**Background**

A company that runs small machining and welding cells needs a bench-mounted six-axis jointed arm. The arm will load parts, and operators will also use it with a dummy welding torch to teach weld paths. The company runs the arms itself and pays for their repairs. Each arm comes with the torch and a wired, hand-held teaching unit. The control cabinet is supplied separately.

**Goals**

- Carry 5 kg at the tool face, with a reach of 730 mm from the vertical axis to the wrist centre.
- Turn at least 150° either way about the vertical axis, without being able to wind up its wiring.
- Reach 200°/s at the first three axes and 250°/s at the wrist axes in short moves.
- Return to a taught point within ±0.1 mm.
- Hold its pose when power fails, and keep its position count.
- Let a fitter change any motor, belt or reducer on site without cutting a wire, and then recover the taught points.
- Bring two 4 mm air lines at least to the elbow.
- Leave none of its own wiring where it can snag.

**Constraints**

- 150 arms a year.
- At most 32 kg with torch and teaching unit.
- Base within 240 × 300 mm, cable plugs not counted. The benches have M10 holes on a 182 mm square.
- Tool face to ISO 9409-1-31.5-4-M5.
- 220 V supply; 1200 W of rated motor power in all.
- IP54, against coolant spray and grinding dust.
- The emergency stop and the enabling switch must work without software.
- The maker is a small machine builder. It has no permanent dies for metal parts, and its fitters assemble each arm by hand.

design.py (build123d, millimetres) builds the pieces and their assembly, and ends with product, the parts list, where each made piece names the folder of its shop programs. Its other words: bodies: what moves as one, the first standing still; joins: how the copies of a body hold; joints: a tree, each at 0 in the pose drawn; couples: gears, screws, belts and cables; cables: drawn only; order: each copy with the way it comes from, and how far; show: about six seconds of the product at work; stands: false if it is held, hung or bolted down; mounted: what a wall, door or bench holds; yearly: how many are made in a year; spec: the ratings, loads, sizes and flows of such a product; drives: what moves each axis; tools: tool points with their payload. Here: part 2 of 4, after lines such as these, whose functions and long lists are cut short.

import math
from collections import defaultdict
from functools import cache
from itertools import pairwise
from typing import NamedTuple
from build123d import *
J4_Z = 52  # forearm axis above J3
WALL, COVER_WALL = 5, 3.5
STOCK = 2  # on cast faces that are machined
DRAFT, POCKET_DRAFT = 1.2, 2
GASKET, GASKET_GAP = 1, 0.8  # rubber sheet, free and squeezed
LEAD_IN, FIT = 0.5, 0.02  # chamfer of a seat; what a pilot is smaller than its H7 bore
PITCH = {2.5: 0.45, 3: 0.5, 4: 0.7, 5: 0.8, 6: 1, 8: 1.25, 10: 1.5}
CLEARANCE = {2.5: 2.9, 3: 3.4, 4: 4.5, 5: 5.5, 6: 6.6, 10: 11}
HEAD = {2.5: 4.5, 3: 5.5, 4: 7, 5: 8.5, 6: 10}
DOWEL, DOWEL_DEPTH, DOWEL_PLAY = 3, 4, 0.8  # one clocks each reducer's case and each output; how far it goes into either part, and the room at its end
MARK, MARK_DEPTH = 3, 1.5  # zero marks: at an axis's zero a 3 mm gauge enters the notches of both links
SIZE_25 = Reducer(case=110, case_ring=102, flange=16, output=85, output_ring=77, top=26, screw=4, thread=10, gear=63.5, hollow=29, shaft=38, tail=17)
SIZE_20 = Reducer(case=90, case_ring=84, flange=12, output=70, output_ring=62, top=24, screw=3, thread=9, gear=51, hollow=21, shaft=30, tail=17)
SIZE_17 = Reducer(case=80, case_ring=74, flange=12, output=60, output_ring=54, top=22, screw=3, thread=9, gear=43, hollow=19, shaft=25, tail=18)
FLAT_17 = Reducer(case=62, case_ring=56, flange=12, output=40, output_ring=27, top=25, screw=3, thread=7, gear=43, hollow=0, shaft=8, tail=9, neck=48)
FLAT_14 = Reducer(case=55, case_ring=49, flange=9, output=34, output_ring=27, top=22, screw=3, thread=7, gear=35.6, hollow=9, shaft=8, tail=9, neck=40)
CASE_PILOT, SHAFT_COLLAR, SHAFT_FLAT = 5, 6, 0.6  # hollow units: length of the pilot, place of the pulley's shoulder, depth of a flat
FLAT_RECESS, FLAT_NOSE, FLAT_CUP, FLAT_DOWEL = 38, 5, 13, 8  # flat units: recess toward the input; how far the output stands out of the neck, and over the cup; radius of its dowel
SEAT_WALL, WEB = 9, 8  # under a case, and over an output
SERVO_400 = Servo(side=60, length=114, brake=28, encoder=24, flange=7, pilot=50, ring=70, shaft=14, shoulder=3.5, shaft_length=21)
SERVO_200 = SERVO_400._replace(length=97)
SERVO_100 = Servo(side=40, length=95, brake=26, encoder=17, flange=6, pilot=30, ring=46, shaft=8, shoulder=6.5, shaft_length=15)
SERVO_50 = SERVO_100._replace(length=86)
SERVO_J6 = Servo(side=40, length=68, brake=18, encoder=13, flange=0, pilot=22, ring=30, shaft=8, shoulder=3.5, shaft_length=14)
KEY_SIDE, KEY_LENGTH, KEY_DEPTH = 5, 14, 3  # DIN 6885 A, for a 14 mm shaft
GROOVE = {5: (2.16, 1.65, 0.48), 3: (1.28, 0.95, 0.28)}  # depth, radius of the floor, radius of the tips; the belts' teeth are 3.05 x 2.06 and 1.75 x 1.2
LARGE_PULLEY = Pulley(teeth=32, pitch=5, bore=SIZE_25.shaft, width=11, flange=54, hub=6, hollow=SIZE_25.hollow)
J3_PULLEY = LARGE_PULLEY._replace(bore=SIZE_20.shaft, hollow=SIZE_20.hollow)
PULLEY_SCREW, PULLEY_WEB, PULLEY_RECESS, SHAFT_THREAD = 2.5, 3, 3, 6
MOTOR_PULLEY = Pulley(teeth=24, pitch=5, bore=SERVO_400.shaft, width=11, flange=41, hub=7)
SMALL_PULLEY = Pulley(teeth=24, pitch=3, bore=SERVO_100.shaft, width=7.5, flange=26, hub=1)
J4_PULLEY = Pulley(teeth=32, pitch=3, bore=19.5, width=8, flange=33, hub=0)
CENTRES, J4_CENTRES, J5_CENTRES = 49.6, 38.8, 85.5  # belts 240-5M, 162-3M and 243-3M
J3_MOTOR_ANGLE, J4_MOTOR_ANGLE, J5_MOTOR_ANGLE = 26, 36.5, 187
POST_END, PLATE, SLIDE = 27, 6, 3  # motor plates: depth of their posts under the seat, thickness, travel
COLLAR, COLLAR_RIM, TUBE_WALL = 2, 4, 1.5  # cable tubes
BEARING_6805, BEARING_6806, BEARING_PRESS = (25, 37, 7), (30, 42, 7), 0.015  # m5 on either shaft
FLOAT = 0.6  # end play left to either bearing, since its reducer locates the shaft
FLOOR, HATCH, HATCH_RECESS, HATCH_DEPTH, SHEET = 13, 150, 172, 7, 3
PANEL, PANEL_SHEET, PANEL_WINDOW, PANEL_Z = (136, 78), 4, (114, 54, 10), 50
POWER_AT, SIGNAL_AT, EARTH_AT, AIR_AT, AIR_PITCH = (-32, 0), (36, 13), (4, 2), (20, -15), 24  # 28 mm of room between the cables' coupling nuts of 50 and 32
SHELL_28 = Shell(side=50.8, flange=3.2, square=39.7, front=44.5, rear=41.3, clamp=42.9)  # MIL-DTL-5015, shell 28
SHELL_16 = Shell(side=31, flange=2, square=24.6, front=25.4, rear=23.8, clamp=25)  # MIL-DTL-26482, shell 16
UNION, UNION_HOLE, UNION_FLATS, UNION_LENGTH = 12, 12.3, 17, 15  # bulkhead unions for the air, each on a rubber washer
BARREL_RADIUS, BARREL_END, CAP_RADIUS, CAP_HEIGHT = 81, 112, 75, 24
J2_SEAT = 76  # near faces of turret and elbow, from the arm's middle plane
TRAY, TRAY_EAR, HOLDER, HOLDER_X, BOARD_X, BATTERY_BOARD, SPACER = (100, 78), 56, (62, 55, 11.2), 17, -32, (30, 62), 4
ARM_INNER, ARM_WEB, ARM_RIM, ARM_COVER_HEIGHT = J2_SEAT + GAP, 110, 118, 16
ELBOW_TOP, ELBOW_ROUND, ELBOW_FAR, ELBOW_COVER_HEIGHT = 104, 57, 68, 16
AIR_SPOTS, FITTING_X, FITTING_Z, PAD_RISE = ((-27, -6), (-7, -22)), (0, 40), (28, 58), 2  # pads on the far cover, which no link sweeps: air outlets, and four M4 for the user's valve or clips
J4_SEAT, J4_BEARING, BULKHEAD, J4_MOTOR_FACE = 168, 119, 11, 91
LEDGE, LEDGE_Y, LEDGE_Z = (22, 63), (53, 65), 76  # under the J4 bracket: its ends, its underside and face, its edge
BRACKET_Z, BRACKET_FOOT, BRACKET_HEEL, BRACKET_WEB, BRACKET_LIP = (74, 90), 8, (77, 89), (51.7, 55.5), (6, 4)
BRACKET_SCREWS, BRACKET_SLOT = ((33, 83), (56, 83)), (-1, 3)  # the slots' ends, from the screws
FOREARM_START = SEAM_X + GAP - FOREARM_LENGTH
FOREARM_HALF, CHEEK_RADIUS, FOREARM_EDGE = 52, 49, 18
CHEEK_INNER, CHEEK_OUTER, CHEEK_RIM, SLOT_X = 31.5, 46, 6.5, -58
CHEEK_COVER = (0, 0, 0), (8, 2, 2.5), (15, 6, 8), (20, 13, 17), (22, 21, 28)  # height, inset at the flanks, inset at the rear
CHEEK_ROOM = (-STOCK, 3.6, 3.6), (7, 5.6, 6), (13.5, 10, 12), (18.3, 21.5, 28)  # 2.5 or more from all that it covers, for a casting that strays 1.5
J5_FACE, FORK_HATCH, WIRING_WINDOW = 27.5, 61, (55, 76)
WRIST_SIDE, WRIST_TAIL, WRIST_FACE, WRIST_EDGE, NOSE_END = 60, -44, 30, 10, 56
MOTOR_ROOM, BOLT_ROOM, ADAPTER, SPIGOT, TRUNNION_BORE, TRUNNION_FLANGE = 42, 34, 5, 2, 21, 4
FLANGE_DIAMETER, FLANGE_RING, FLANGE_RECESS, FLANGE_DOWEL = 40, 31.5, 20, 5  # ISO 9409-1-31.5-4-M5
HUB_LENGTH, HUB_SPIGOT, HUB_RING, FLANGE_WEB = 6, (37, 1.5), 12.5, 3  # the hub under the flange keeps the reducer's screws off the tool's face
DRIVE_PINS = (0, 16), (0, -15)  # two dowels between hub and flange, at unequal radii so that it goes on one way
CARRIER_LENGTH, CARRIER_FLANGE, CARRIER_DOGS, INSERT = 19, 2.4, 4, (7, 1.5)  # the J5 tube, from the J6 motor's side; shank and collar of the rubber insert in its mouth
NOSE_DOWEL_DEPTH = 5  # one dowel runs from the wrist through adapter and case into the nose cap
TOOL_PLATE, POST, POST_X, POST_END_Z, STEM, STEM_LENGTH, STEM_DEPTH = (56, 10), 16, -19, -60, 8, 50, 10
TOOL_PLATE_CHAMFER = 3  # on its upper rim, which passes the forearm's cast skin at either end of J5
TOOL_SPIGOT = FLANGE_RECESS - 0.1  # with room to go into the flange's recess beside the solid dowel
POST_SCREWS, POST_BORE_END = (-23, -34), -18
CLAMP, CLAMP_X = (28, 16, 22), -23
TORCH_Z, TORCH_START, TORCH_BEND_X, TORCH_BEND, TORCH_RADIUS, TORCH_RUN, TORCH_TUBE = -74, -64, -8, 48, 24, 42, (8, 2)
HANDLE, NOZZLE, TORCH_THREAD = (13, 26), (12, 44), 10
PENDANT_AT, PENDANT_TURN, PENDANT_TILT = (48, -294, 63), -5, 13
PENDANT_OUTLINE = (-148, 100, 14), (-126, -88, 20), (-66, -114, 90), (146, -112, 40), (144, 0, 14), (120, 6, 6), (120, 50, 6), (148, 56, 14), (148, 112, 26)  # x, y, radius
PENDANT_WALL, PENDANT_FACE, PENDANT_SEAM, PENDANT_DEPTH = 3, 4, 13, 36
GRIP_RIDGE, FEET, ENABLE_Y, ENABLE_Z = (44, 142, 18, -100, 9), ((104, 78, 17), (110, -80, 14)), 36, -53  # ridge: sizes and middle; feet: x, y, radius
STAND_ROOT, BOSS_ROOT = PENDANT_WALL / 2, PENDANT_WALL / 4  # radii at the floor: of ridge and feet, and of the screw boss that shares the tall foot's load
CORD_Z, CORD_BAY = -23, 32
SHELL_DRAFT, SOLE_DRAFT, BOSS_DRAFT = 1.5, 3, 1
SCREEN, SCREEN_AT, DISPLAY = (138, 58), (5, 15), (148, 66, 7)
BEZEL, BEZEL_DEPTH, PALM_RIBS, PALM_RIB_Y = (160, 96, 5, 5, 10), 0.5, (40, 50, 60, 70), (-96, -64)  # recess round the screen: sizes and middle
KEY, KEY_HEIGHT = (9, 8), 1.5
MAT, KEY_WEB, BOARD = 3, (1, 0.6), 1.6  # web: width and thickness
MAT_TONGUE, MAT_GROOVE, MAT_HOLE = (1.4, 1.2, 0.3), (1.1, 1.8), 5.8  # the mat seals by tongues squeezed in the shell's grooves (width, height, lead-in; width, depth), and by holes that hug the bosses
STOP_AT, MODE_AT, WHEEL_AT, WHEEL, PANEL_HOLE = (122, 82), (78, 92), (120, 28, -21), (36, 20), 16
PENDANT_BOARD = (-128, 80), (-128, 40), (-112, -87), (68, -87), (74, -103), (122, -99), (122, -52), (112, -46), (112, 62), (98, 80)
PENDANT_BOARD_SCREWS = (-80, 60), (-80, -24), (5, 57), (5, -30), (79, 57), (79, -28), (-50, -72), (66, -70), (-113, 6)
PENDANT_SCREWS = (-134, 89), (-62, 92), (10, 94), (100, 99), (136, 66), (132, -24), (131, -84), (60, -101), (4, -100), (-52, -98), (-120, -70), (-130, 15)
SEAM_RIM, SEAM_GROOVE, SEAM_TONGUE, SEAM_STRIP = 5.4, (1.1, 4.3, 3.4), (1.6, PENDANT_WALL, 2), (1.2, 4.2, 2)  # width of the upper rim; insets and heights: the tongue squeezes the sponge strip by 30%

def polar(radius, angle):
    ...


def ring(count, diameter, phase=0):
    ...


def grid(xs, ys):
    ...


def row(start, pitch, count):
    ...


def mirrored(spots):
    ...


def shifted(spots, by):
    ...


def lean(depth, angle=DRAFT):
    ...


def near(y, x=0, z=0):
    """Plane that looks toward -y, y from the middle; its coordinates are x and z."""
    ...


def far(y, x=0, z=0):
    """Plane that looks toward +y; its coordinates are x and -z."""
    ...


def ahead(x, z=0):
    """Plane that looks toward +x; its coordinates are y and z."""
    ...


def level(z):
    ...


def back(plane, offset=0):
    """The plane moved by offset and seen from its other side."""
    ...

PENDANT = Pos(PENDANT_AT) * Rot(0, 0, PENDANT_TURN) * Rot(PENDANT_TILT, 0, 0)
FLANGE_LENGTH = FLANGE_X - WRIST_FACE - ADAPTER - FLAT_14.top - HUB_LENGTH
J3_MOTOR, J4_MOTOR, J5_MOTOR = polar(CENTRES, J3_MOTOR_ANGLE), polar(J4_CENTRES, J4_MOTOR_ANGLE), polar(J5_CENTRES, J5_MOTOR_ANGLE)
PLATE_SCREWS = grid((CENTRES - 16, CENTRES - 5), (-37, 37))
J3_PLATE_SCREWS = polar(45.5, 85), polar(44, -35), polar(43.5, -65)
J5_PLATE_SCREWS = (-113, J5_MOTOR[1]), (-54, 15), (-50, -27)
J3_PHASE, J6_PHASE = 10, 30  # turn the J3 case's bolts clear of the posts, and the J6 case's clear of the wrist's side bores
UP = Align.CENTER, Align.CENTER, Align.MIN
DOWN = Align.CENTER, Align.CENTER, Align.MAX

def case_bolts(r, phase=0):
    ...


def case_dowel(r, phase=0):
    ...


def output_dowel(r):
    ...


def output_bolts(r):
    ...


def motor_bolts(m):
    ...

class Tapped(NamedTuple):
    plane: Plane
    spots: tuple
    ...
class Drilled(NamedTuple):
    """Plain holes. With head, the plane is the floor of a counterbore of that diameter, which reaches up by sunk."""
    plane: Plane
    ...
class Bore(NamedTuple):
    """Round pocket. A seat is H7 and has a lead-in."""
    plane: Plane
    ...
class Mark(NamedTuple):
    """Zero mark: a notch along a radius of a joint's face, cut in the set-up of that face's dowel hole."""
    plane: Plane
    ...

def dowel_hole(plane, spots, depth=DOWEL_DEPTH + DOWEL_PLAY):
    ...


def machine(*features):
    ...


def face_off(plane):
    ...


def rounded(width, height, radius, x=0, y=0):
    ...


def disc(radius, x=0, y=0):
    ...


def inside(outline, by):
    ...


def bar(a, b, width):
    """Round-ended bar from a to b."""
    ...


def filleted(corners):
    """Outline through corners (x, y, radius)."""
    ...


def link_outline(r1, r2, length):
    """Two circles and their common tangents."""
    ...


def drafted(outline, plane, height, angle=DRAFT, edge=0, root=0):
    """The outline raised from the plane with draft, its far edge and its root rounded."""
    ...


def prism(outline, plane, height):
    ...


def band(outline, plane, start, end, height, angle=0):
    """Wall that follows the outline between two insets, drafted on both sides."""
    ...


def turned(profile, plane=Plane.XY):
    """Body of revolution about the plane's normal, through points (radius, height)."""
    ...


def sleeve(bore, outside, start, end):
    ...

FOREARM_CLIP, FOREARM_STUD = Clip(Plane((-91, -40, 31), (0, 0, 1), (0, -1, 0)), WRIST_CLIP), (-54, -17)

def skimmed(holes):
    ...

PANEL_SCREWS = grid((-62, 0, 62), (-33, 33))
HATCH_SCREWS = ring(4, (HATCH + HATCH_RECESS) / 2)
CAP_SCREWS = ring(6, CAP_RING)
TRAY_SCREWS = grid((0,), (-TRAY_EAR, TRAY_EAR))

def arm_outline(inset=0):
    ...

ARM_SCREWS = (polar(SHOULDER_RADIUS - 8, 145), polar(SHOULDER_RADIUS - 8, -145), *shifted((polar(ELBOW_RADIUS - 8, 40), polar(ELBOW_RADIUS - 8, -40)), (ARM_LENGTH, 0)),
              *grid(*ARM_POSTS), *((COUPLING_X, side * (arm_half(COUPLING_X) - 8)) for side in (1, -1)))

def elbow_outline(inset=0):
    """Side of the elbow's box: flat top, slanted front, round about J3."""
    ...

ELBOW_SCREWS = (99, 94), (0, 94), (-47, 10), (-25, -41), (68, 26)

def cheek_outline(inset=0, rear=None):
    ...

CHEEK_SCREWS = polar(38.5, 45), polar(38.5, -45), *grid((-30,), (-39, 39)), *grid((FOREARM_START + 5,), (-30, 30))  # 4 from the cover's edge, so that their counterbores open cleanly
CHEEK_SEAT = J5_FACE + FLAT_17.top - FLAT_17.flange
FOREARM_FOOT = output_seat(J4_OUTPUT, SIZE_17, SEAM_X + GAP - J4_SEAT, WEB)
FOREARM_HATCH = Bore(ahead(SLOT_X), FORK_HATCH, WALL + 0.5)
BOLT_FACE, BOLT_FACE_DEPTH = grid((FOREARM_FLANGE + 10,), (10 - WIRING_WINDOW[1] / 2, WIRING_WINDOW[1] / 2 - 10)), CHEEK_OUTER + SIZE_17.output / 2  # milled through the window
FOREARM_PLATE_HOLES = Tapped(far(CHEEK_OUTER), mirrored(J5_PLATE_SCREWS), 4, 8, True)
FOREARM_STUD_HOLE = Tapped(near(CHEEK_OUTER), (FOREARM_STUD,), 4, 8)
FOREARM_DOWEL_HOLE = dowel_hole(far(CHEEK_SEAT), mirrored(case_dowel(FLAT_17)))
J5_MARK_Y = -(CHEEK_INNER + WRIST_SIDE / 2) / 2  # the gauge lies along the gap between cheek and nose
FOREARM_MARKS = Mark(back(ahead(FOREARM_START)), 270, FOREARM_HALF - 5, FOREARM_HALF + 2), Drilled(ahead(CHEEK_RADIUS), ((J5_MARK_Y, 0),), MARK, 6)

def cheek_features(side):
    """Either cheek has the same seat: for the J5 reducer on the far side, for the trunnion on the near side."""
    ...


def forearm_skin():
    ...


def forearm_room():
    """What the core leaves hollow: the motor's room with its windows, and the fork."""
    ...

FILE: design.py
@cache
def make_forearm():
    with BuildPart() as forearm:
        add(forearm_skin())
        add(forearm_room(), mode=Mode.SUBTRACT)
        for plane in near(CHEEK_OUTER), far(CHEEK_OUTER), back(ahead(FOREARM_START)):
            face_off(plane)
        with Locations(ahead(SLOT_X)):
            Box(2 * CHEEK_INNER, 3 * FOREARM_HALF, CHEEK_RADIUS - SLOT_X + 1, align=UP, mode=Mode.SUBTRACT)
        add(prism(bar(*BOLT_FACE, 20), near(CHEEK_OUTER), -BOLT_FACE_DEPTH), mode=Mode.SUBTRACT)
        add(skimmed(FOREARM_CLIP.holes()), mode=Mode.SUBTRACT)
        machine(*FOREARM_FOOT, FOREARM_HATCH, *cheek_features(near), *cheek_features(far), *FOREARM_MARKS, FOREARM_DOWEL_HOLE, FOREARM_PLATE_HOLES, FOREARM_STUD_HOLE, FOREARM_CLIP.holes())
    return forearm.part


# Cast covers, each with its rim on z = 0, and their gaskets


class Cover(NamedTuple):
    outline: object
    height: float
    edge: float
    spots: tuple
    screw: int
    grip: float

    @property
    def holes(self):
        return Drilled(level(self.grip), self.spots, CLEARANCE[self.screw], self.grip + STOCK, HEAD[self.screw] + 1, self.height - self.grip)


TURRET_CAP = Cover(disc(CAP_RADIUS), CAP_HEIGHT, 12, CAP_SCREWS, 4, 9)
ARM_COVER = Cover(arm_outline, ARM_COVER_HEIGHT, 8, ARM_SCREWS, 4, 9)
ELBOW_COVER = Cover(lambda inset=0: elbow_outline(1.5 + inset).mirror(Plane.XZ), ELBOW_COVER_HEIGHT, 6, mirrored(ELBOW_SCREWS), 4, 9)
CHEEK = Cover(cheek_outline, CHEEK_COVER[-1][0], 0, CHEEK_SCREWS, 3, 5)
PAD_FACE, NUT_FACE = ELBOW_COVER_HEIGHT + PAD_RISE, ELBOW_COVER_HEIGHT - COVER_WALL - 1  # the elbow cover's pads are faced outside, and inside under the unions' nuts
AIR_OUTLETS = Drilled(level(PAD_FACE), mirrored(AIR_SPOTS), UNION_HOLE, PAD_FACE - NUT_FACE)
NUT_SEATS = [Bore(back(Plane((*spot, NUT_FACE - STOCK))), 36, STOCK) for spot in AIR_OUTLETS.spots]
FITTING_HOLES = Tapped(level(PAD_FACE), mirrored(grid(FITTING_X, FITTING_Z)), 4, 7)
ELBOW_PADS = [bar(*AIR_OUTLETS.spots, UNION_FLATS + 6), *[disc(7, *spot) for spot in FITTING_HOLES.spots]]


@cache
def cover_skin(cover):
    with BuildPart() as skin:
        if cover is CHEEK:
            loft([level(z) * cheek_outline(inset, rear) for z, inset, rear in CHEEK_COVER])
            add(drafted(cheek_outline, level(0), -STOCK, -POCKET_DRAFT))
        else:
            add(drafted(cover.outline, level(-STOCK), cover.height + STOCK, POCKET_DRAFT, cover.edge))
        if cover is ELBOW_COVER:
            add([drafted(pad, level(cover.height), PAD_RISE + STOCK, POCKET_DRAFT) for pad in ELBOW_PADS])
    return skin.part


@cache
def cover_room(cover):
    """What the core leaves hollow, round a boss for each screw."""
    with BuildPart() as room:
        if cover is CHEEK:
            loft([level(z) * cheek_outline(inset, rear) for z, inset, rear in CHEEK_ROOM])
        else:
            add(drafted(inside(cover.outline, COVER_WALL), level(-STOCK), cover.height + STOCK - COVER_WALL, POCKET_DRAFT, cover.edge - COVER_WALL))
        add([drafted(disc(HEAD[cover.screw], *spot), level(cover.height), -cover.height - 2 * STOCK, POCKET_DRAFT) for spot in cover.spots], mode=Mode.SUBTRACT)
        if cover is ELBOW_COVER:
            roof = level(cover.height - COVER_WALL)
            add(drafted(ELBOW_PADS[0], roof, NUT_FACE - STOCK - roof.origin.Z, POCKET_DRAFT), mode=Mode.SUBTRACT)
            add([drafted(pad, roof, PAD_RISE - FITTING_HOLES.drilled + 1, POCKET_DRAFT, 2) for pad in ELBOW_PADS[1:]], mode=Mode.SUBTRACT)
    return room.part


def machined_cover(cover):
    with BuildPart() as part:
        add(cover_skin(cover))
        add(cover_room(cover), mode=Mode.SUBTRACT)
        face_off(back(level(0)))
        machine(cover.holes)
    return part.part


def gasket(cover, width=4):
    """Frame along a cover's rim, with a tab to each screw."""
    edge = cover.outline(0).outer_wire()
    with BuildPart() as part:
        with BuildSketch():
            add(cover.outline(0.3))
            add(cover.outline(0.3 + width), mode=Mode.SUBTRACT)
            add([bar(spot, tuple(edge.closest_points(spot)[0])[:2], HEAD[cover.screw] + 4.6)() for spot in cover.spots])
            add(cover.outline(0.3), mode=Mode.INTERSECT)
            with Locations(*cover.spots):
                Circle(CLEARANCE[cover.screw] / 2, mode=Mode.SUBTRACT)
        extrude(amount=GASKET)
    return part.part


def make_turret_cap():
    return machined_cover(TURRET_CAP)


def make_arm_cover():
    return machined_cover(ARM_COVER)


def make_elbow_cover():
    with BuildPart() as cover:
        add(machined_cover(ELBOW_COVER))
        face_off(level(PAD_FACE))
        machine(*NUT_SEATS, AIR_OUTLETS, FITTING_HOLES)
    return cover.part


def make_cheek_cover():
    return machined_cover(CHEEK)


def make_cap_gasket():
    return gasket(TURRET_CAP)


def make_arm_gasket():
    return gasket(ARM_COVER)


def make_elbow_gasket():
    return gasket(ELBOW_COVER)


def make_cheek_gasket():
    return gasket(CHEEK)


# Wrist

WRIST_MOTOR_ROOM = Bore(ahead(WRIST_FACE), MOTOR_ROOM, WRIST_FACE - WRIST_TAIL - 3, True)
WRIST_NOSE_HOLES = Tapped(ahead(WRIST_FACE), case_bolts(FLAT_14, J6_PHASE), 3, 8)
WRIST_NOSE_DOWEL = dowel_hole(ahead(WRIST_FACE), case_dowel(FLAT_14, J6_PHASE), NOSE_DOWEL_DEPTH + DOWEL_PLAY)
WRIST_OUTPUT_SEAT = Bore(far(WRIST_SIDE / 2), FLAT_17.output, WRIST_SIDE / 2 - J5_FACE, True)
WRIST_OUTPUT_HOLES = Drilled(far(J5_FACE), output_bolts(FLAT_17), CLEARANCE[3], 4)
WRIST_OUTPUT_DOWEL = dowel_hole(far(J5_FACE), output_dowel(FLAT_17))
WRIST_BEARING_SEAT = Bore(near(WRIST_SIDE / 2), BEARING_6805[1], BEARING_6805[2] + FLOAT, True)  # the outer ring slides in it
WRIST_BOLT_ROOM = Bore(near(WRIST_SIDE / 2 - WRIST_BEARING_SEAT.depth), BOLT_ROOM, WRIST_SIDE / 2 - WRIST_BEARING_SEAT.depth + J5_FACE - 3)
wrist_outline = rounded(WRIST_SIDE, WRIST_SIDE, WRIST_EDGE)


def make_wrist_body():
    with BuildPart() as body:
        add(drafted(wrist_outline, ahead(WRIST_FACE), WRIST_TAIL - WRIST_FACE, 0, WRIST_EDGE - 2))
        machine(WRIST_MOTOR_ROOM, WRIST_NOSE_HOLES, WRIST_NOSE_DOWEL, WRIST_OUTPUT_SEAT, WRIST_OUTPUT_HOLES, WRIST_OUTPUT_DOWEL, WRIST_BEARING_SEAT, WRIST_BOLT_ROOM)
    return body.part


class Turned(NamedTuple):
    """A turned piece along z: its outside and its bore, each as points (diameter, z) with z rising."""
    outside: tuple
    bore: tuple = ()

    def body(self):
        inner = self.bore or ((0, self.outside[0][1]), (0, self.outside[-1][1]))
        return turned([(d / 2, z) for d, z in (*self.outside, *inner[::-1])])


def stepped(start, *steps, edge=LEAD_IN, bore=False):
    """Points for steps (diameter, end), with a chamfer on each edge that stands out."""
    points, way = [], 1 if bore else -1
    for k, (d, end) in enumerate(steps):
        proud = [(not 0 <= j < len(steps) or way * (steps[j][0] - d) > 2.5 * edge) and d > 0 for j in (k - 1, k + 1)]
        points += [(d + 2 * way * edge, start), (d, start + edge)] if proud[0] else [(d, start)]
        points += [(d, end - edge), (d + 2 * way * edge, end)] if proud[1] else [(d, end)]
        start = end
    first, last = (sum(1 for d, _ in steps[:1] if d == 0), sum(1 for d, _ in steps[-1:] if d == 0))
    return tuple(points[first:len(points) - last])


def bored(start, *steps, edge=LEAD_IN):
    return stepped(start, *steps, edge=edge, bore=True)


def turned_piece(shape, *features):
    with BuildPart() as piece:
        add(shape.body())
        machine(*features)
    return piece.part


# The trunnion stands in the near cheek, z toward the wrist
TRUNNION_END = CHEEK_SEAT - WRIST_SIDE / 2 + BEARING_6805[2]
TRUNNION = Turned(stepped(-TRUNNION_FLANGE, (FLAT_17.case, 0), (FLAT_17.neck - FIT, CHEEK_SEAT - CHEEK_INNER - 0.5), (BEARING_6805[0] + 3, CHEEK_SEAT - WRIST_SIDE / 2), (BEARING_6805[0] + BEARING_PRESS, TRUNNION_END)),
                  bored(-TRUNNION_FLANGE, (TRUNNION_BORE, TRUNNION_END)))
TRUNNION_HOLES = Drilled(level(0), case_bolts(FLAT_17), CLEARANCE[3], TRUNNION_FLANGE)

# The adapter joins the J6 motor to its reducer, z = 0 on the reducer
J6_ADAPTER = Turned(stepped(-ADAPTER - SPIGOT, (MOTOR_ROOM - FIT, -ADAPTER), (FLAT_14.case, 0), (FLAT_RECESS - FIT, SPIGOT - 0.2), edge=0.3), bored(-ADAPTER - SPIGOT, (SERVO_J6.pilot, SPIGOT - 0.2), edge=0.3))
ADAPTER_HOLES = Drilled(level(0), WRIST_NOSE_HOLES.spots, CLEARANCE[3], ADAPTER)
ADAPTER_DOWEL = dowel_hole(level(0), WRIST_NOSE_DOWEL.spots, ADAPTER + 1.5)
ADAPTER_MOTOR_HOLES = Drilled(level(-2), motor_bolts(SERVO_J6), CLEARANCE[3], ADAPTER, 6, SPIGOT + 2)

# The nose cap covers the J6 reducer, z = 0 on the case's flange
NOSE_START, NOSE_LENGTH, NOSE_BORE = 0.3 - ADAPTER - FLAT_14.flange, NOSE_END - WRIST_FACE - ADAPTER - FLAT_14.flange, FLAT_14.neck + 1
NOSE_CAP = Turned(((WRIST_SIDE - 0.6, NOSE_START), (WRIST_SIDE, NOSE_START + 0.3), (WRIST_SIDE, NOSE_LENGTH - 1.2), (WRIST_SIDE - 2.4, NOSE_LENGTH)),
                  bored(NOSE_START, (FLAT_14.case + 0.2, 0), (NOSE_BORE, NOSE_LENGTH), edge=0.3))
NOSE_HOLES = Drilled(level(5), WRIST_NOSE_HOLES.spots, CLEARANCE[3], 5, 6, NOSE_LENGTH - 5)
NOSE_DOWEL = dowel_hole(level(NOSE_LENGTH), WRIST_NOSE_DOWEL.spots, NOSE_LENGTH + 1.5)
NOSE_MARKS = Drilled(level(NOSE_LENGTH), ((J5_MARK_Y, 0),), MARK, NOSE_LENGTH + 1), Mark(level(NOSE_LENGTH), 180, NOSE_BORE / 2 - 2, NOSE_BORE / 2 + 3)

# The hub closes the J6 output, z = 0 on that; the tool flange, z = 0 on the hub, has the face of ISO 9409-1-31.5-4-M5.
# Its four screws, at 5.6 kN each, hold 21 N m by friction; the two drive pins alone would take J6's peak of 19 N m at 55 MPa on their holes
FLANGE_HUB = Turned(stepped(-SPIGOT, (FLANGE_DIAMETER, HUB_LENGTH - HUB_SPIGOT[1] - 0.2), (HUB_SPIGOT[0] - FIT, HUB_LENGTH), edge=0.3), (*bored(-SPIGOT, (FLAT_14.output, 0), (0, HUB_LENGTH), edge=0.3), (0, HUB_LENGTH)))
HUB_BOLTS = Drilled(level(2.7), output_bolts(FLAT_14), CLEARANCE[3], 2.7, HEAD[3] + 1, HUB_LENGTH - 2.7)
HUB_THREADS = Tapped(level(HUB_LENGTH), ring(4, HUB_RING, 45), 4, HUB_LENGTH, True)
HUB_DOWEL = dowel_hole(level(HUB_LENGTH), output_dowel(FLAT_14), HUB_LENGTH + 1.5)
HUB_PIN_HOLES = dowel_hole(level(HUB_LENGTH), DRIVE_PINS)
HUB_MARK = Drilled(level(HUB_LENGTH), (polar(NOSE_BORE / 2, 90),), MARK, HUB_LENGTH + SPIGOT + 0.5)
TOOL_FLANGE = Turned(stepped(-HUB_SPIGOT[1], (FLANGE_DIAMETER, FLANGE_LENGTH), edge=0.3), bored(-HUB_SPIGOT[1], (HUB_SPIGOT[0], 0), (0, FLANGE_WEB), (FLANGE_RECESS, FLANGE_LENGTH), edge=0.3))
FLANGE_BOLTS = Drilled(level(FLANGE_WEB), HUB_THREADS.spots, CLEARANCE[4], FLANGE_WEB)
FLANGE_PIN_HOLES = dowel_hole(back(level(0)), mirrored(DRIVE_PINS))
FLANGE_THREADS = Tapped(level(FLANGE_LENGTH), ring(4, FLANGE_RING, 45), 5, 8)
FLANGE_DOWEL_HOLE = Drilled(level(FLANGE_LENGTH), ring(1, FLANGE_RING), FLANGE_DOWEL, 6)


def make_trunnion():
    return turned_piece(TRUNNION, TRUNNION_HOLES)


def make_j6_adapter():
    return turned_piece(J6_ADAPTER, ADAPTER_HOLES, ADAPTER_DOWEL, ADAPTER_MOTOR_HOLES)


def make_nose_cap():
    return turned_piece(NOSE_CAP, NOSE_HOLES, NOSE_DOWEL, *NOSE_MARKS)


def make_flange_hub():
    return turned_piece(FLANGE_HUB, HUB_BOLTS, HUB_THREADS, HUB_DOWEL, HUB_PIN_HOLES, HUB_MARK)


def make_tool_flange():
    return turned_piece(TOOL_FLANGE, FLANGE_BOLTS, FLANGE_PIN_HOLES, FLANGE_THREADS, FLANGE_DOWEL_HOLE)


# Belt drives, all

KEYWAY = MOTOR_PULLEY.bore / 2 + KEY_SIDE - KEY_DEPTH + 0.3  # its floor, from the axis


def groove_centres(p):
    """Of the floor and of one tip, for a groove that lies along x."""
    depth, floor, tip = GROOVE[p.pitch]
    a, b = p.radius - depth + floor, p.radius - tip
    return Vector(a, 0), Vector(polar(b, math.degrees(math.acos((a * a + b * b - (floor + tip) ** 2) / (2 * a * b)))))


def grooves(p, end):
    """Each is a round floor that opens into the lands through two rounded tips."""
    (depth, floor, tip), (middle, centre) = GROOVE[p.pitch], groove_centres(p)
    flank, land = middle + (centre - middle).normalized() * floor, centre.normalized() * p.radius
    with BuildSketch() as groove:
        with BuildLine():
            RadiusArc(land, flank, tip)
            Polyline(land, land * 1.05, (land.X * 1.05, 0))
            mirror(about=Plane.XZ)
            ThreePointArc(flank, (p.radius - depth, 0), (flank.X, -flank.Y))
        make_face()
    with BuildSketch(level(end)) as pattern:
        with PolarLocations(0, p.teeth, 180 / p.teeth):
            add(groove.sketch)
    return extrude(pattern.sketch, p.width, (0, 0, -1), mode=Mode.PRIVATE)


def shaft_bolts(bore, hollow):
    return ring(6, (bore + hollow) / 2)


def web_holes(p):
    return Drilled(level(p.hub + p.width - PULLEY_RECESS), shaft_bolts(p.bore, p.hollow), CLEARANCE[PULLEY_SCREW], PULLEY_WEB)


def pulley_blank(p):
    length = p.hub + p.width
    web = (p.bore, length - PULLEY_RECESS - PULLEY_WEB), (p.hollow, length - PULLEY_RECESS), ((p.bore + p.hollow) / 2 + HEAD[PULLEY_SCREW] + 2, length)
    return Turned(stepped(0, (p.flange, p.hub), (2 * p.radius, length), edge=0.2), bored(0, *(web if p.hollow else [(p.bore, length)]), edge=0.3))


def set_screw_hole(p):
    """Radial, along x: through the hub, or through the teeth where the flange is thin."""
    outside, height = (p.flange / 2, p.hub / 2) if p.hub > 3 else (p.radius, p.hub + p.width / 2)
    return Tapped(ahead(outside, height), ((0, 0),), 4 if p is MOTOR_PULLEY else 3, outside - p.bore / 2, True)


def pulley(p):
    with BuildPart() as piece:
        add(pulley_blank(p).body())
        add(grooves(p, p.hub + p.width), mode=Mode.SUBTRACT)
        machine(web_holes(p) if p.hollow else set_screw_hole(p))
        if p is MOTOR_PULLEY:
            Box(KEYWAY, KEY_SIDE, p.hub + p.width, align=(Align.MIN, Align.CENTER, Align.MIN), mode=Mode.SUBTRACT)
    return piece.part


def make_large_pulley():
    return pulley(LARGE_PULLEY)


def make_j3_pulley():
    return pulley(J3_PULLEY)


def make_motor_pulley():
    return pulley(MOTOR_PULLEY)


def make_small_pulley():
    return pulley(SMALL_PULLEY)


# The J4 input shaft runs back from the reducer's collar and ends in its pulley
SHAFT_SHOULDER = J4_SEAT - SHAFT_COLLAR - J4_BEARING
SHAFT_LENGTH = J4_SEAT - SHAFT_COLLAR - J4_MOTOR_FACE - PLATE - 1
J4_SHAFT = Turned(stepped(0, (J4_PULLEY.flange, SHAFT_SHOULDER), (BEARING_6806[0] + BEARING_PRESS, SHAFT_LENGTH - J4_PULLEY.width - 0.5), (2 * J4_PULLEY.radius, SHAFT_LENGTH), edge=0.3),
                  bored(0, (SIZE_17.shaft, SIZE_17.tail - SHAFT_COLLAR + 0.5), (J4_PULLEY.bore, SHAFT_LENGTH), edge=0.3))
SHAFT_FLATS, SHAFT_SET_Z = (0, 90), 6
SHAFT_SET_HOLES = [Tapped(Plane(Rot(0, 0, angle) * ahead(J4_PULLEY.flange / 2, SHAFT_SET_Z).location), ((0, 0),), 3, (J4_PULLEY.flange - SIZE_17.shaft) / 2, True) for angle in SHAFT_FLATS]


BELT_FLANGE_LENGTH = SHAFT_LENGTH - J4_PULLEY.width - 0.5 - SHAFT_SHOULDER - BEARING_6806[2]
BELT_FLANGE = Turned(stepped(0, (J4_PULLEY.flange, 2), (J4_PULLEY.flange + 3, BELT_FLANGE_LENGTH), edge=0.3), bored(0, (BEARING_6806[0] + 3 * FIT, BELT_FLANGE_LENGTH), edge=0.3))


def make_j4_belt_flange():
    """Set on retaining compound after the bearing: it backs the inner ring and keeps the belt on its pulley."""
    return turned_piece(BELT_FLANGE)


def make_j4_input_shaft():
    with BuildPart() as shaft:
        add(J4_SHAFT.body())
        add(grooves(J4_PULLEY, SHAFT_LENGTH), mode=Mode.SUBTRACT)
        machine(*SHAFT_SET_HOLES)
    return shaft.part


def cable_tube(r, length, web=WEB):
    """z = 0 at the collar, which lies in the output's face; the nose lines the hole in the link."""
    outside = r.hollow - 1
    return Turned(stepped(-web, (outside, 0), (r.hollow + 2 * COLLAR_RIM - 0.2, COLLAR), (outside, length), edge=0.3), bored(-web, (outside - 2 * TUBE_WALL, length)))


TUBE_END = SHAFT_COLLAR + LARGE_PULLEY.hub + LARGE_PULLEY.width + 2  # under the seat
LARGE_TUBE = cable_tube(SIZE_25, SIZE_25.top + TUBE_END)
J3_TUBE = cable_tube(SIZE_20, SIZE_20.top + TUBE_END, ARM_WEB - J2_SEAT - SIZE_20.top)
J4_TUBE = cable_tube(SIZE_17, SIZE_17.top + SHAFT_COLLAR + SHAFT_LENGTH + 1)
# The J5 tube turns with the wrist, free in the trunnion: z = 0 on the J6 motor's side, which its two dogs straddle. It houses that motor's plugs and anchors their leads
CARRIER_BORE, DOG_GAP = TRUNNION_BORE - 1 - 2 * TUBE_WALL, 2 * math.sqrt(CARRIER_DOGS * (SERVO_J6.side - CARRIER_DOGS)) + 0.4
J5_TUBE = Turned(stepped(-CARRIER_DOGS, (BOLT_ROOM + 4 * FIT, CARRIER_FLANGE), (TRUNNION_BORE - 1, CARRIER_LENGTH), edge=0.3), bored(-CARRIER_DOGS, (CARRIER_BORE, CARRIER_LENGTH), edge=0.3))


def make_large_tube():
    return turned_piece(LARGE_TUBE)


def make_j3_tube():
    return turned_piece(J3_TUBE)


def make_j4_tube():
    return turned_piece(J4_TUBE)


def make_j5_tube():
    with BuildPart() as carrier:
        add(J5_TUBE.body())
        Box(DOG_GAP, 2 * BOLT_ROOM, CARRIER_DOGS, align=DOWN, mode=Mode.SUBTRACT)
    return carrier.part

def plate_outline(m, at, screws, size, angle):
    """Motor plate about its motor's shaft, with an ear and a slot for each screw."""
    limit = m.side / 2 - 9
    with BuildSketch() as outline:
        RectangleRounded(m.side + 2, m.side + 2, 5)
        spots = shifted(screws, (-at[0], -at[1]))
        for spot in spots:
            add(bar(tuple(max(-limit, min(limit, v)) for v in spot), spot, 2 * size + 5)(), mode=Mode.ADD)
            with Locations(spot):
                SlotCenterToCenter(SLIDE, 2 * size + 5, angle)
        with Locations(*spots):
            SlotCenterToCenter(SLIDE, CLEARANCE[size], angle, mode=Mode.SUBTRACT)
    return outline.face()


def plate_features(m):
    return Bore(back(level(0)), m.pilot, PLATE, True), Tapped(back(level(0)), mirrored(motor_bolts(m)), 4, PLATE, True)


def motor_plate(m, *outline):
    with BuildPart() as plate:
        extrude(plate_outline(m, *outline), PLATE)
        machine(*plate_features(m))
    return plate.part


LARGE_PLATE = (CENTRES, 0), PLATE_SCREWS, 4, 0
J3_PLATE = J3_MOTOR, J3_PLATE_SCREWS, 4, J3_MOTOR_ANGLE
J5_PLATE = (J5_MOTOR[0], -J5_MOTOR[1]), mirrored(J5_PLATE_SCREWS), 4, 0


def make_large_motor_plate():
    return motor_plate(SERVO_400, *LARGE_PLATE)


def make_j3_motor_plate():
    return motor_plate(SERVO_200, *J3_PLATE)


def make_j5_motor_plate():
    return motor_plate(SERVO_50, *J5_PLATE)


J4_MOTOR_PLANE = Plane((J4_MOTOR_FACE, J4_MOTOR[0], J4_Z + J4_MOTOR[1]), (0, 1, 0), (1, 0, 0))
BRACKET_PILOT = Bore(back(J4_MOTOR_PLANE), SERVO_100.pilot, PLATE, True)
BRACKET_THREADS = Tapped(back(J4_MOTOR_PLANE), mirrored(motor_bolts(SERVO_100)), 4, PLATE, True)
BRACKET_BACK = far(LEDGE_Y[1] + BRACKET_FOOT)
BRACKET_SLOTS = [[(x, -z - end) for end in BRACKET_SLOT] for x, z in BRACKET_SCREWS]
LEAF_Y, LEAF_Z = J4_MOTOR[0] - SERVO_100.side / 2 - 1, J4_MOTOR_PLANE.origin.Z - SERVO_100.side / 2 - 1  # the leaf's lower corner
LEAF_SIDE = SERVO_100.side + 2
LIP_RELIEF = Drilled(level(BRACKET_Z[1]), ((LEDGE[0] + 3, LEDGE_Y[1]),), 6, BRACKET_Z[1] - BRACKET_Z[0])


def bracket_outline(*foot):
    """The leaf that carries the motor and the web along the motor's flank, with the foot's corners if there are any."""
    (rear, _), (inner, outer), front = BRACKET_HEEL, BRACKET_WEB, J4_MOTOR_FACE + PLATE
    return filleted([(J4_MOTOR_FACE, LEAF_Y, 0), (front, LEAF_Y, 0), (front, outer, 1), *(foot or [(rear, outer, 0)]), (rear, inner, 0), (J4_MOTOR_FACE, inner, 0)])


def bracket_section():
    """With heel, foot, and the lip that slides along the ledge's end and so keeps the motor's shaft parallel to J4."""
    (rear, front), pad, top, lip, (wide, deep) = BRACKET_HEEL, LEDGE_Y[1], LEDGE_Y[1] + BRACKET_FOOT, LEDGE[0], BRACKET_LIP
    return bracket_outline((front, BRACKET_WEB[1], 5.5), (front, top, 2), (lip - wide, top, 2), (lip - wide, pad - deep, 0), (lip, pad - deep, 0), (lip, pad, 0), (rear, pad, 5.5))


def make_j4_bracket():
    """In the elbow's frame. Its section also leads the motor's heat into the casting."""
    with BuildPart() as bracket:
        add([prism(bracket_outline(), level(LEAF_Z), LEAF_SIDE), prism(bracket_section(), level(BRACKET_Z[0]), BRACKET_Z[1] - BRACKET_Z[0])])
        machine(LIP_RELIEF)
        add([prism(bar(*slot, CLEARANCE[4]), BRACKET_BACK, -BRACKET_FOOT) for slot in BRACKET_SLOTS], mode=Mode.SUBTRACT)
        machine(BRACKET_PILOT, BRACKET_THREADS)
    return bracket.part


def belt(driven, driver, centres, width):
    thickness = {5: 1.7, 3: 1.2}[driven.pitch]
    with BuildPart() as band:
        with BuildSketch():
            add(link_outline(driven.radius + thickness, driver.radius + thickness, centres))
            add(link_outline(driven.radius, driver.radius, centres), mode=Mode.SUBTRACT)
        extrude(amount=width)
    return band.part


# Sheet pieces, all

PANEL_SOCKETS = (SHELL_28, POWER_AT), (SHELL_16, SIGNAL_AT)
SOCKET_SCREWS = tuple(spot for shell, at in PANEL_SOCKETS for spot in shifted(shell.screws, at))
AIR_INLETS = grid(row(AIR_AT[0], AIR_PITCH, 2), AIR_AT[1:])
PANEL_THREADS = [Tapped(level(PANEL_SHEET), spots, size, PANEL_SHEET, True) for spots, size in ((SOCKET_SCREWS, 3), ((EARTH_AT,), 4))]
HOLDER_SCREWS = grid((HOLDER_X,), (-32, 32))
BOARD_SCREWS = grid((0,), (-26, 26))
TRAY_THREADS = Tapped(level(SHEET), HOLDER_SCREWS + shifted(BOARD_SCREWS, (BOARD_X, 0)), 3, SHEET, True)
PANEL_SEAL = Cover(rounded(*PANEL, 6), 0, 0, PANEL_SCREWS, 4, 0)


def connector_plate_outline():
    with BuildSketch() as outline:
        RectangleRounded(*PANEL, 6)
        for spots, d in (PANEL_SCREWS, CLEARANCE[4]), (AIR_INLETS, UNION_HOLE), *[((at,), shell.hole) for shell, at in PANEL_SOCKETS]:
            with Locations(*spots):
                Circle(d / 2, mode=Mode.SUBTRACT)
    return outline.face()


def tray_outline():
    with BuildSketch() as outline:
        RectangleRounded(*TRAY, 16)
        SlotCenterToCenter(2 * TRAY_EAR, 14, 90)
        with Locations(*TRAY_SCREWS):
            Circle(CLEARANCE[4] / 2, mode=Mode.SUBTRACT)
    return outline.face()


def make_connector_plate():
    with BuildPart() as plate:
        extrude(connector_plate_outline(), PANEL_SHEET)
        machine(*PANEL_THREADS)
    return plate.part


def make_connector_gasket():
    return gasket(PANEL_SEAL, 9)


def make_bottom_gasket():
    return gasket(Cover(disc(HATCH_RECESS / 2), 0, 0, HATCH_SCREWS, 4, 0), (HATCH_RECESS - HATCH) / 2 - 0.3)


def make_bottom_plate():
    with BuildPart() as plate:
        Cylinder(HATCH_RECESS / 2 - 0.5, SHEET, align=UP)
        machine(Drilled(level(SHEET), HATCH_SCREWS, CLEARANCE[4], SHEET))
    return plate.part


def make_battery_tray():
    with BuildPart() as tray:
        extrude(tray_outline(), SHEET)
        machine(TRAY_THREADS)
    return tray.part


def make_battery_board():
    with BuildPart() as board:
        add(prism(rounded(*BATTERY_BOARD, 3), level(0), BOARD))
        machine(Drilled(level(BOARD), BOARD_SCREWS, 3.2, BOARD))
    return board.part


# Torch

PLATE_Z = -TOOL_PLATE[1]
TOOL_PLATE_BLANK = Turned(((TOOL_PLATE[0] - 2 * LEAD_IN, PLATE_Z), (TOOL_PLATE[0], PLATE_Z + LEAD_IN), (TOOL_PLATE[0], -TOOL_PLATE_CHAMFER), (TOOL_PLATE[0] - 2 * TOOL_PLATE_CHAMFER, 0),
                           (TOOL_SPIGOT, 0), *stepped(0, (TOOL_SPIGOT, 3))[-2:]))
TOOL_PLATE_BOLTS = Drilled(back(level(PLATE_Z + 5.5)), FLANGE_THREADS.spots, CLEARANCE[5], 4.5, 9.5, 5.5)
TOOL_PLATE_POST = Drilled(level(-5), ((POST_X, 0),), CLEARANCE[4], 5, 7.5, 5)
TOOL_PLATE_DOWEL = Drilled(level(0), FLANGE_DOWEL_HOLE.spots, FLANGE_DOWEL, 6)
TOOL_POST = Turned(stepped(POST_END_Z, (POST, PLATE_Z)), ((STEM + 0.1, POST_END_Z), (STEM + 0.1, POST_BORE_END), (4 - PITCH[4], POST_BORE_END), (4 - PITCH[4], PLATE_Z)))
POST_THREAD = Tapped(level(PLATE_Z), ((0, 0),), 4, PLATE_Z - POST_BORE_END, True)
POST_CLAMP_HOLES = Tapped(back(ahead(-POST / 2)), mirrored(grid((0,), POST_SCREWS)), 4, (POST - STEM) / 2, True)
CLAMP_STEM_HOLE = Drilled(level(POST_END_Z), ((POST_X, 0),), STEM, POST_END_Z - TORCH_Z - 1)
CLAMP_NECK_HOLE = Drilled(ahead(CLAMP_X + CLAMP[0] / 2, TORCH_Z), ((0, 0),), TORCH_TUBE[0] + 0.1, CLAMP[0])
CLAMP_SCREW_HOLES = Tapped(near(CLAMP[1] / 2, CLAMP_X, TORCH_Z), ((-8, 0), (POST_X - CLAMP_X, POST_END_Z - TORCH_Z - STEM_DEPTH / 2)), 4, (CLAMP[1] - TORCH_TUBE[0]) / 2, True)
TORCH_BORE = TORCH_TUBE[0] - 2 * TORCH_TUBE[1]
TORCH_SOCKET = (TORCH_TUBE[0], 0), (TORCH_TUBE[0], TORCH_THREAD), (TORCH_TUBE[0] - PITCH[8], TORCH_THREAD), (TORCH_TUBE[0] - PITCH[8], TORCH_THREAD + 4.5), (TORCH_BORE, TORCH_THREAD + 4.5)
TORCH_HANDLE = Turned(stepped(0, HANDLE, edge=1), (*TORCH_SOCKET, (TORCH_BORE, HANDLE[1])))
TORCH_NOZZLE = Turned(((NOZZLE[0], 0), (NOZZLE[0], NOZZLE[1] - 20), (NOZZLE[0] - 5, NOZZLE[1])), (*TORCH_SOCKET, (TORCH_BORE, NOZZLE[1])))


def torch_path():
    with BuildLine(Plane.XZ) as path:
        Line((TORCH_START, TORCH_Z), (TORCH_BEND_X, TORCH_Z))
        bend = JernArc((TORCH_BEND_X, TORCH_Z), (1, 0), TORCH_RADIUS, -TORCH_BEND)
        turn = polar(TORCH_RADIUS, 90 - TORCH_BEND)
        PolarLine((TORCH_BEND_X + turn[0], TORCH_Z - TORCH_RADIUS + turn[1]), TORCH_RUN, -TORCH_BEND)
    return path.wire()


def make_tool_plate():
    return turned_piece(TOOL_PLATE_BLANK, TOOL_PLATE_BOLTS, TOOL_PLATE_POST, TOOL_PLATE_DOWEL)


def make_tool_post():
    return turned_piece(TOOL_POST, POST_THREAD, POST_CLAMP_HOLES)


def make_torch_clamp():
    with BuildPart() as clamp:
        add(prism(rounded(*CLAMP[:2], 2, CLAMP_X), level(POST_END_Z), -CLAMP[2]))
        machine(CLAMP_STEM_HOLE, CLAMP_NECK_HOLE, CLAMP_SCREW_HOLES)
    return clamp.part


def make_torch_neck():
    with BuildPart() as neck:
        with BuildSketch(ahead(TORCH_START, TORCH_Z)):
            Circle(TORCH_TUBE[0] / 2)
            Circle(TORCH_BORE / 2, mode=Mode.SUBTRACT)
        sweep(path=torch_path())
    return neck.part


def make_torch_handle():
    return turned_piece(TORCH_HANDLE)


def make_torch_nozzle():
    return turned_piece(TORCH_NOZZLE)


# Teach pendant

KEYS = (*grid(row(-66, 18, 8), (72,)), *grid(row(-52, 18, 8), (-50,)), *grid((-96,), row(-28, 16, 6)), *grid((-118,), (46, 63)), *grid(row(-104, 12, 4), row(-80, 12, 4)),
        *grid((92, 105), row(-38, 15.5, 6)), (92, 65), (113, -60), *shifted(ring(4, 21), (102, -80)), (82, -95))
MAT_Z = -PENDANT_FACE - MAT  # the board's upper face
SEAM = level(-PENDANT_SEAM)


def on_wall(x, y, z, heading, angle=SHELL_DRAFT):
    """Plane on a drafted wall of the lower shell, whose rim passes through x, y."""
    out = Vector(polar(1, heading))
    return Plane(Vector(x, y, z) - out * lean(-PENDANT_SEAM - z, angle), polar(1, heading + 90), out - Vector(0, 0, lean(1, angle)))


CORD_WALL = Vector(PENDANT_OUTLINE[2][:2]) - Vector(PENDANT_OUTLINE[1][:2])
CORD_HEADING = math.degrees(math.atan2(-CORD_WALL.X, CORD_WALL.Y))
CORD_SPOT = tuple(Vector(PENDANT_OUTLINE[1][:2]) + CORD_WALL * 0.4)[:2]
CORD_PLANE, CORD_THREAD = on_wall(*CORD_SPOT, CORD_Z, CORD_HEADING), (16, 1.5, 8)  # size, pitch, length
ENABLE_PLANE, WHEEL_PLANE = on_wall(GRIP_RIDGE[3] + GRIP_RIDGE[0] / 2, ENABLE_Y, ENABLE_Z, 0, SOLE_DRAFT), on_wall(*WHEEL_AT, 0)
SIDE_HOLES = [Drilled(plane, ((0, 0),), d, PENDANT_WALL + 0.1) for plane, d in ((CORD_PLANE, CORD_THREAD[0] + 0.5), (ENABLE_PLANE, PANEL_HOLE + 0.5), (WHEEL_PLANE, 9.4))]
BENCH = Plane(PENDANT.inverse())
pendant_outline = filleted(PENDANT_OUTLINE)
board_edge, board_window = filleted([(x, y, 4) for x, y in PENDANT_BOARD]), rounded(DISPLAY[0] + 2, DISPLAY[1] + 2, 2, *SCREEN_AT)


def board_outline():
    with BuildSketch() as outline:
        add(board_edge())
        add(board_window(), mode=Mode.SUBTRACT)
    return outline.face()


def mat_seams(plane, width, height, angle=0):
    """Along the mat's edge and round its window: its tongues, or the grooves that take them."""
    return [band(outline, plane, way * MAT_TONGUE[0] / 2 - width / 2, way * MAT_TONGUE[0] / 2 + width / 2, height, angle) for outline, way in ((board_edge, 1), (board_window, -1))]


@cache
def pendant_top_skin():
    with BuildPart() as skin:
        add(drafted(pendant_outline, SEAM, PENDANT_SEAM, SHELL_DRAFT, 8))
        add(drafted(rounded(*BEZEL), level(0), -BEZEL_DEPTH, 20), mode=Mode.SUBTRACT)
        add([drafted(bar(*grid((x,), PALM_RIB_Y), 3), level(0), 0.7, 20) for x in PALM_RIBS])
        with BuildSketch():
            with Locations(SCREEN_AT):
                RectangleRounded(*SCREEN, 2)
            with Locations(*KEYS):
                RectangleRounded(KEY[0] + 0.9, KEY[1] + 0.9, 2.4)
            with Locations(STOP_AT, MODE_AT):
                Circle(PANEL_HOLE / 2 + 0.3)
        extrude(amount=-PENDANT_FACE, taper=SHELL_DRAFT, mode=Mode.SUBTRACT)
    return skin.part


@cache
def pendant_top_room():
    """The inside, round the bosses for the board and for the lower shell, and the grooves in the rim and for the mat."""
    with BuildPart() as room:
        add(drafted(inside(pendant_outline, SEAM_RIM), SEAM, PENDANT_SEAM - PENDANT_FACE, BOSS_DRAFT, 1.5))
        for spots, low, screw_d in (PENDANT_SCREWS, -PENDANT_SEAM, 2.9), (PENDANT_BOARD_SCREWS, MAT_Z, 2.2):
            add([drafted(disc(3.2, *spot), level(low), -low - PENDANT_WALL, -BOSS_DRAFT) for spot in spots], mode=Mode.SUBTRACT)
            add([drafted(disc(0.39 * screw_d, *spot), level(low), min(-low - 1.5, 9), 0.5) for spot in spots])
        add(band(pendant_outline, SEAM, *SEAM_GROOVE, BOSS_DRAFT))
        add(mat_seams(level(-PENDANT_FACE), *MAT_GROOVE, BOSS_DRAFT))
    return room.part


def make_pendant_top():
    with BuildPart() as shell:
        add(pendant_top_skin())
        add(pendant_top_room(), mode=Mode.SUBTRACT)
    return shell.part


def stand(outline, inset):
    with BuildPart() as body:
        add(drafted(inside(outline, inset), SEAM, -2 * PENDANT_AT[2], SOLE_DRAFT))
        face_off(back(BENCH, inset))
        fillet(body.faces().sort_by(Axis.Z)[0].edges(), 6 - inset)
    return body.part


def lower_shell(inset):
    """Tub, bay for the gland, and what tilts it on a bench: the ridge that the left hand grips, a foot under the stop button and one in front."""
    depth = PENDANT_SEAM - PENDANT_DEPTH + inset
    bay = Plane((*CORD_SPOT, -PENDANT_SEAM), polar(1, CORD_HEADING), (0, 0, 1))
    with BuildPart() as body:
        add(drafted(inside(pendant_outline, inset), SEAM, depth, SHELL_DRAFT, 9 - inset))
        add(drafted(inside(rounded(CORD_BAY, CORD_BAY, 4.5, -CORD_BAY / 2), inset), bay, depth, SHELL_DRAFT))
        add([stand(outline, inset) for outline in (rounded(*GRIP_RIDGE), *[disc(radius, x, y) for x, y, radius in FEET])])
        fillet(body.edges(Select.NEW), STAND_ROOT + inset)
    return body.part


@cache
def pendant_bottom_skin():
    with BuildPart() as skin:
        add(lower_shell(0))
        add([drafted(disc(3.2, *spot), SEAM.offset(-PENDANT_WALL), -PENDANT_DEPTH, -BOSS_DRAFT) for spot in PENDANT_SCREWS], mode=Mode.SUBTRACT)
    return skin.part


@cache
def pendant_bottom_room():
    with BuildPart() as room:
        add(lower_shell(PENDANT_WALL))
        add([drafted(disc(5, *spot), SEAM, -PENDANT_DEPTH, -BOSS_DRAFT) for spot in PENDANT_SCREWS], mode=Mode.SUBTRACT)
        fillet(room.edges(Select.NEW).sort_by_distance((*FEET[0][:2], -PENDANT_DEPTH))[0], BOSS_ROOT)
        add([prism(disc(1.65, *spot), SEAM, -PENDANT_WALL) for spot in PENDANT_SCREWS])
    return room.part


def pendant_tongue():
    """Rims and bosses close hard on each other, so the screws, 90 apart at most, hold only the strip's 0.2 N a mm."""
    return band(pendant_outline, SEAM, *SEAM_TONGUE, POCKET_DRAFT)


def make_pendant_bottom():
    with BuildPart() as shell:
        add(pendant_bottom_skin())
        add(pendant_bottom_room(), mode=Mode.SUBTRACT)
        add(pendant_tongue())
        machine(*SIDE_HOLES)
    return shell.part


def key_hollows():
    width, thickness = KEY_WEB
    return [prism(rounded(KEY[0] + 2 * width, KEY[1] + 2 * width, 2 + width, *spot), level(0), MAT - thickness) for spot in KEYS]


def make_key_mat():
    """Silicone mat on the board; each key hangs in a thin web over its switch."""
    width, height, lead_in = MAT_TONGUE
    with BuildPart() as mat:
        extrude(board_outline(), MAT)
        add(mat_seams(level(MAT), width, height))
        chamfer(mat.edges().group_by(Axis.Z)[-1], lead_in)
        with BuildSketch(level(MAT)):
            with Locations(*KEYS):
                RectangleRounded(*KEY, 2)
        extrude(amount=PENDANT_FACE + KEY_HEIGHT)
        add(key_hollows(), mode=Mode.SUBTRACT)
        machine(Drilled(level(MAT), PENDANT_BOARD_SCREWS, MAT_HOLE, MAT))
    return mat.part


def make_pendant_board():
    with BuildPart() as board:
        extrude(board_outline(), BOARD)
        machine(Drilled(level(BOARD), PENDANT_BOARD_SCREWS, 2.5, BOARD))
    return board.part


HANDWHEEL = Turned(((WHEEL[0] - 1, 0), (WHEEL[0], 0.5), (WHEEL[0], WHEEL[1] - 3), (WHEEL[0] - 6, WHEEL[1])), ((18, 0), (18, 5), (6, 5), (6, WHEEL[1] - 4), (0, WHEEL[1] - 4), (0, WHEEL[1])))
WHEEL_SET_HOLE = Tapped(ahead(WHEEL[0] / 2, 10), ((0, 0),), 4, WHEEL[0] / 2 - 3, True)


def make_handwheel():
    return turned_piece(HANDWHEEL, WHEEL_SET_HOLE)



RUN, GRIP = 0.05, 0.06  # between a unit's parts that turn in each other; what a plug is larger than its socket
POWER_PLUG, SIGNAL_PLUG, PLUG_LENGTH, PLUG_DEPTH = (10, 6), 7, 16, 5  # neither enters the other's socket, and both pass through the cable tubes
TERMINAL, TERMINAL_Y, COUPLING = (10, 24, 9), (5.5, -6.5), (20, 49, 18)  # socket block of a servo, and the places of its two sockets; the block in the upper arm
J6_SOCKET_Z, J6_SOCKET_Y, J6_TERMINAL = WRIST_FACE - SPIGOT, (3.5, -4.2), (13, 20, 6)  # the J6 motor's side in line with J5, behind its face; from there to its power and its encoder socket; their block
J6_LEADS = (4, (0, J6_SOCKET_Y[0])), (3.5, (0, J6_SOCKET_Y[1])), (2, (-3.4, J6_SOCKET_Y[0]))  # power, encoder and earth: diameter, and place in the J5 tube
O_RING, LIP_SEAL, LUG, LUG_TAIL, SOCKET_DEPTH = 1.5, 2.5, 0.8, 12, 26


def seal_seat(r):
    """Outer radius and upper face of the lip seal on the output."""
    return (r.output / 2 + 2, r.top - FLAT_NOSE) if r.neck else (r.output / 2 + 3.5, r.flange)


def lip_seal(r):
    (outside, top), out = seal_seat(r), r.output / 2
    return turned(((outside, top - LIP_SEAL), (outside, top), (out + 0.6, top), (out - 0.6, top - 1.7), (out + 0.6, top - LIP_SEAL)))


def roller_ring(r, play=0.0):
    x, half = r.output / 2, 1.8 if r.neck else 2.4
    z = seal_seat(r)[1] - LIP_SEAL - half - 0.3
    return turned(((x - half - play, z), (x, z - half - play), (x + half + play, z), (x, z + half + play)))


def reducer_case(r):
    """Ring gear, outer race and input cover."""
    out, gear, (seal, mouth) = r.output / 2, r.gear / 2 + RUN, seal_seat(r)
    with BuildPart() as case:
        if r.neck:
            neck, cup = (r.neck - FIT) / 2, r.top - FLAT_CUP + 1.2
            add(turned(((7 + RUN, SPIGOT), (FLAT_RECESS / 2, SPIGOT), (FLAT_RECESS / 2, 0), (r.case / 2, 0), (r.case / 2, r.flange), (neck, r.flange), (neck, mouth),
                        (out + RUN, mouth), (out + RUN, cup), (gear, cup), (gear, 3), (7 + RUN, 3))))
            machine(dowel_hole(level(r.flange), case_dowel(r), r.flange))
        else:
            shaft = r.shaft / 2 + 1.5 + RUN
            add(turned(((shaft, -CASE_PILOT), (out - LEAD_IN, -CASE_PILOT), (out - FIT / 2, LEAD_IN - CASE_PILOT), (out - FIT / 2, 0), (r.case / 2, 0), (r.case / 2, r.flange), (out + RUN, r.flange), (out + RUN, 3), (gear, 3), (gear, -2.7 - RUN), (shaft, -2.7 - RUN))))
            add(turned(sleeve(r.output + 3, r.output + 7, 0, 0.78 * O_RING)), mode=Mode.SUBTRACT)
            machine(dowel_hole(level(DOWEL_DEPTH), case_dowel(r), DOWEL_DEPTH))
        add([roller_ring(r), turned(sleeve(r.output, 2 * seal, mouth - LIP_SEAL, mouth))], mode=Mode.SUBTRACT)
        machine(Drilled(level(r.flange), case_bolts(r), CLEARANCE[r.screw], r.flange))
    return case.part


def reducer_output(r):
    """Flexible cup and inner race."""
    out, gear, hole, cup = r.output / 2 - FIT / 2, r.gear / 2, r.hollow / 2, r.top - FLAT_CUP
    with BuildPart() as output:
        if r.neck:
            add(turned(((hole, cup + RUN), (gear - 0.8, cup + RUN), (gear - 0.8, 3.3), (gear, 3.3), (gear, cup + 1), (out, cup + 1), (out, r.top - LEAD_IN), (out - LEAD_IN, r.top), (hole, r.top))))
        else:
            add(turned(((hole, r.top - 7), (gear - 0.8, r.top - 7), (gear - 0.8, -2.4), (gear, -2.4), (gear, r.top - 8), (gear + 1.5, r.top - 8), (gear + 1.5, 3.3), (out, 3.3), (out, r.top - LEAD_IN), (out - LEAD_IN, r.top),
                        (hole + COLLAR_RIM, r.top), (hole + COLLAR_RIM, r.top - COLLAR), (hole, r.top - COLLAR))))
        add(roller_ring(r, RUN), mode=Mode.SUBTRACT)
        machine(Drilled(level(r.top), output_bolts(r), r.screw, r.thread), dowel_hole(level(r.top), output_dowel(r), DOWEL_DEPTH))
    return output.part


def shaft_flat(d, start, end, angle=0):
    with Locations(Rot(0, 0, angle) * Pos(d / 2 - SHAFT_FLAT, 0, start)):
        Box(2, d, end - start, align=(Align.MIN, Align.CENTER, Align.MIN), mode=Mode.SUBTRACT)


def wave_generator(r):
    """Cam and thin bearing on the input shaft, which has flats, or tapped holes in its end."""
    cam, shaft, hole = r.gear / 2 - 0.8 - RUN, r.shaft / 2, r.hollow / 2
    collar = SHAFT_COLLAR if r is SIZE_17 else SHAFT_COLLAR - 0.5
    with BuildPart() as wave:
        if r.neck:
            add(turned(((0, -r.tail), (shaft, -r.tail), (shaft, -0.8), (7, -0.8), (7, 3 + RUN), (cam, 3 + RUN), (cam, r.top - FLAT_CUP), (0, r.top - FLAT_CUP))))
            shaft_flat(r.shaft, -r.tail, -0.8)
        else:
            add(turned(((hole, -r.tail), (shaft, -r.tail), (shaft, -collar), (shaft + 1.5, -collar), (shaft + 1.5, -2.7), (cam, -2.7), (cam, 4), (shaft, 4), (shaft, r.top - 7 - RUN), (hole, r.top - 7 - RUN))))
            if r is SIZE_17:
                for angle in SHAFT_FLATS:
                    shaft_flat(r.shaft, -r.tail, -collar, -angle)
            else:
                machine(Drilled(back(level(-r.tail)), shaft_bolts(r.shaft, r.hollow), PULLEY_SCREW, SHAFT_THREAD))
    return wave.part


J6_SHAFT_END = SERVO_J6.shaft_length - ADAPTER - SPIGOT
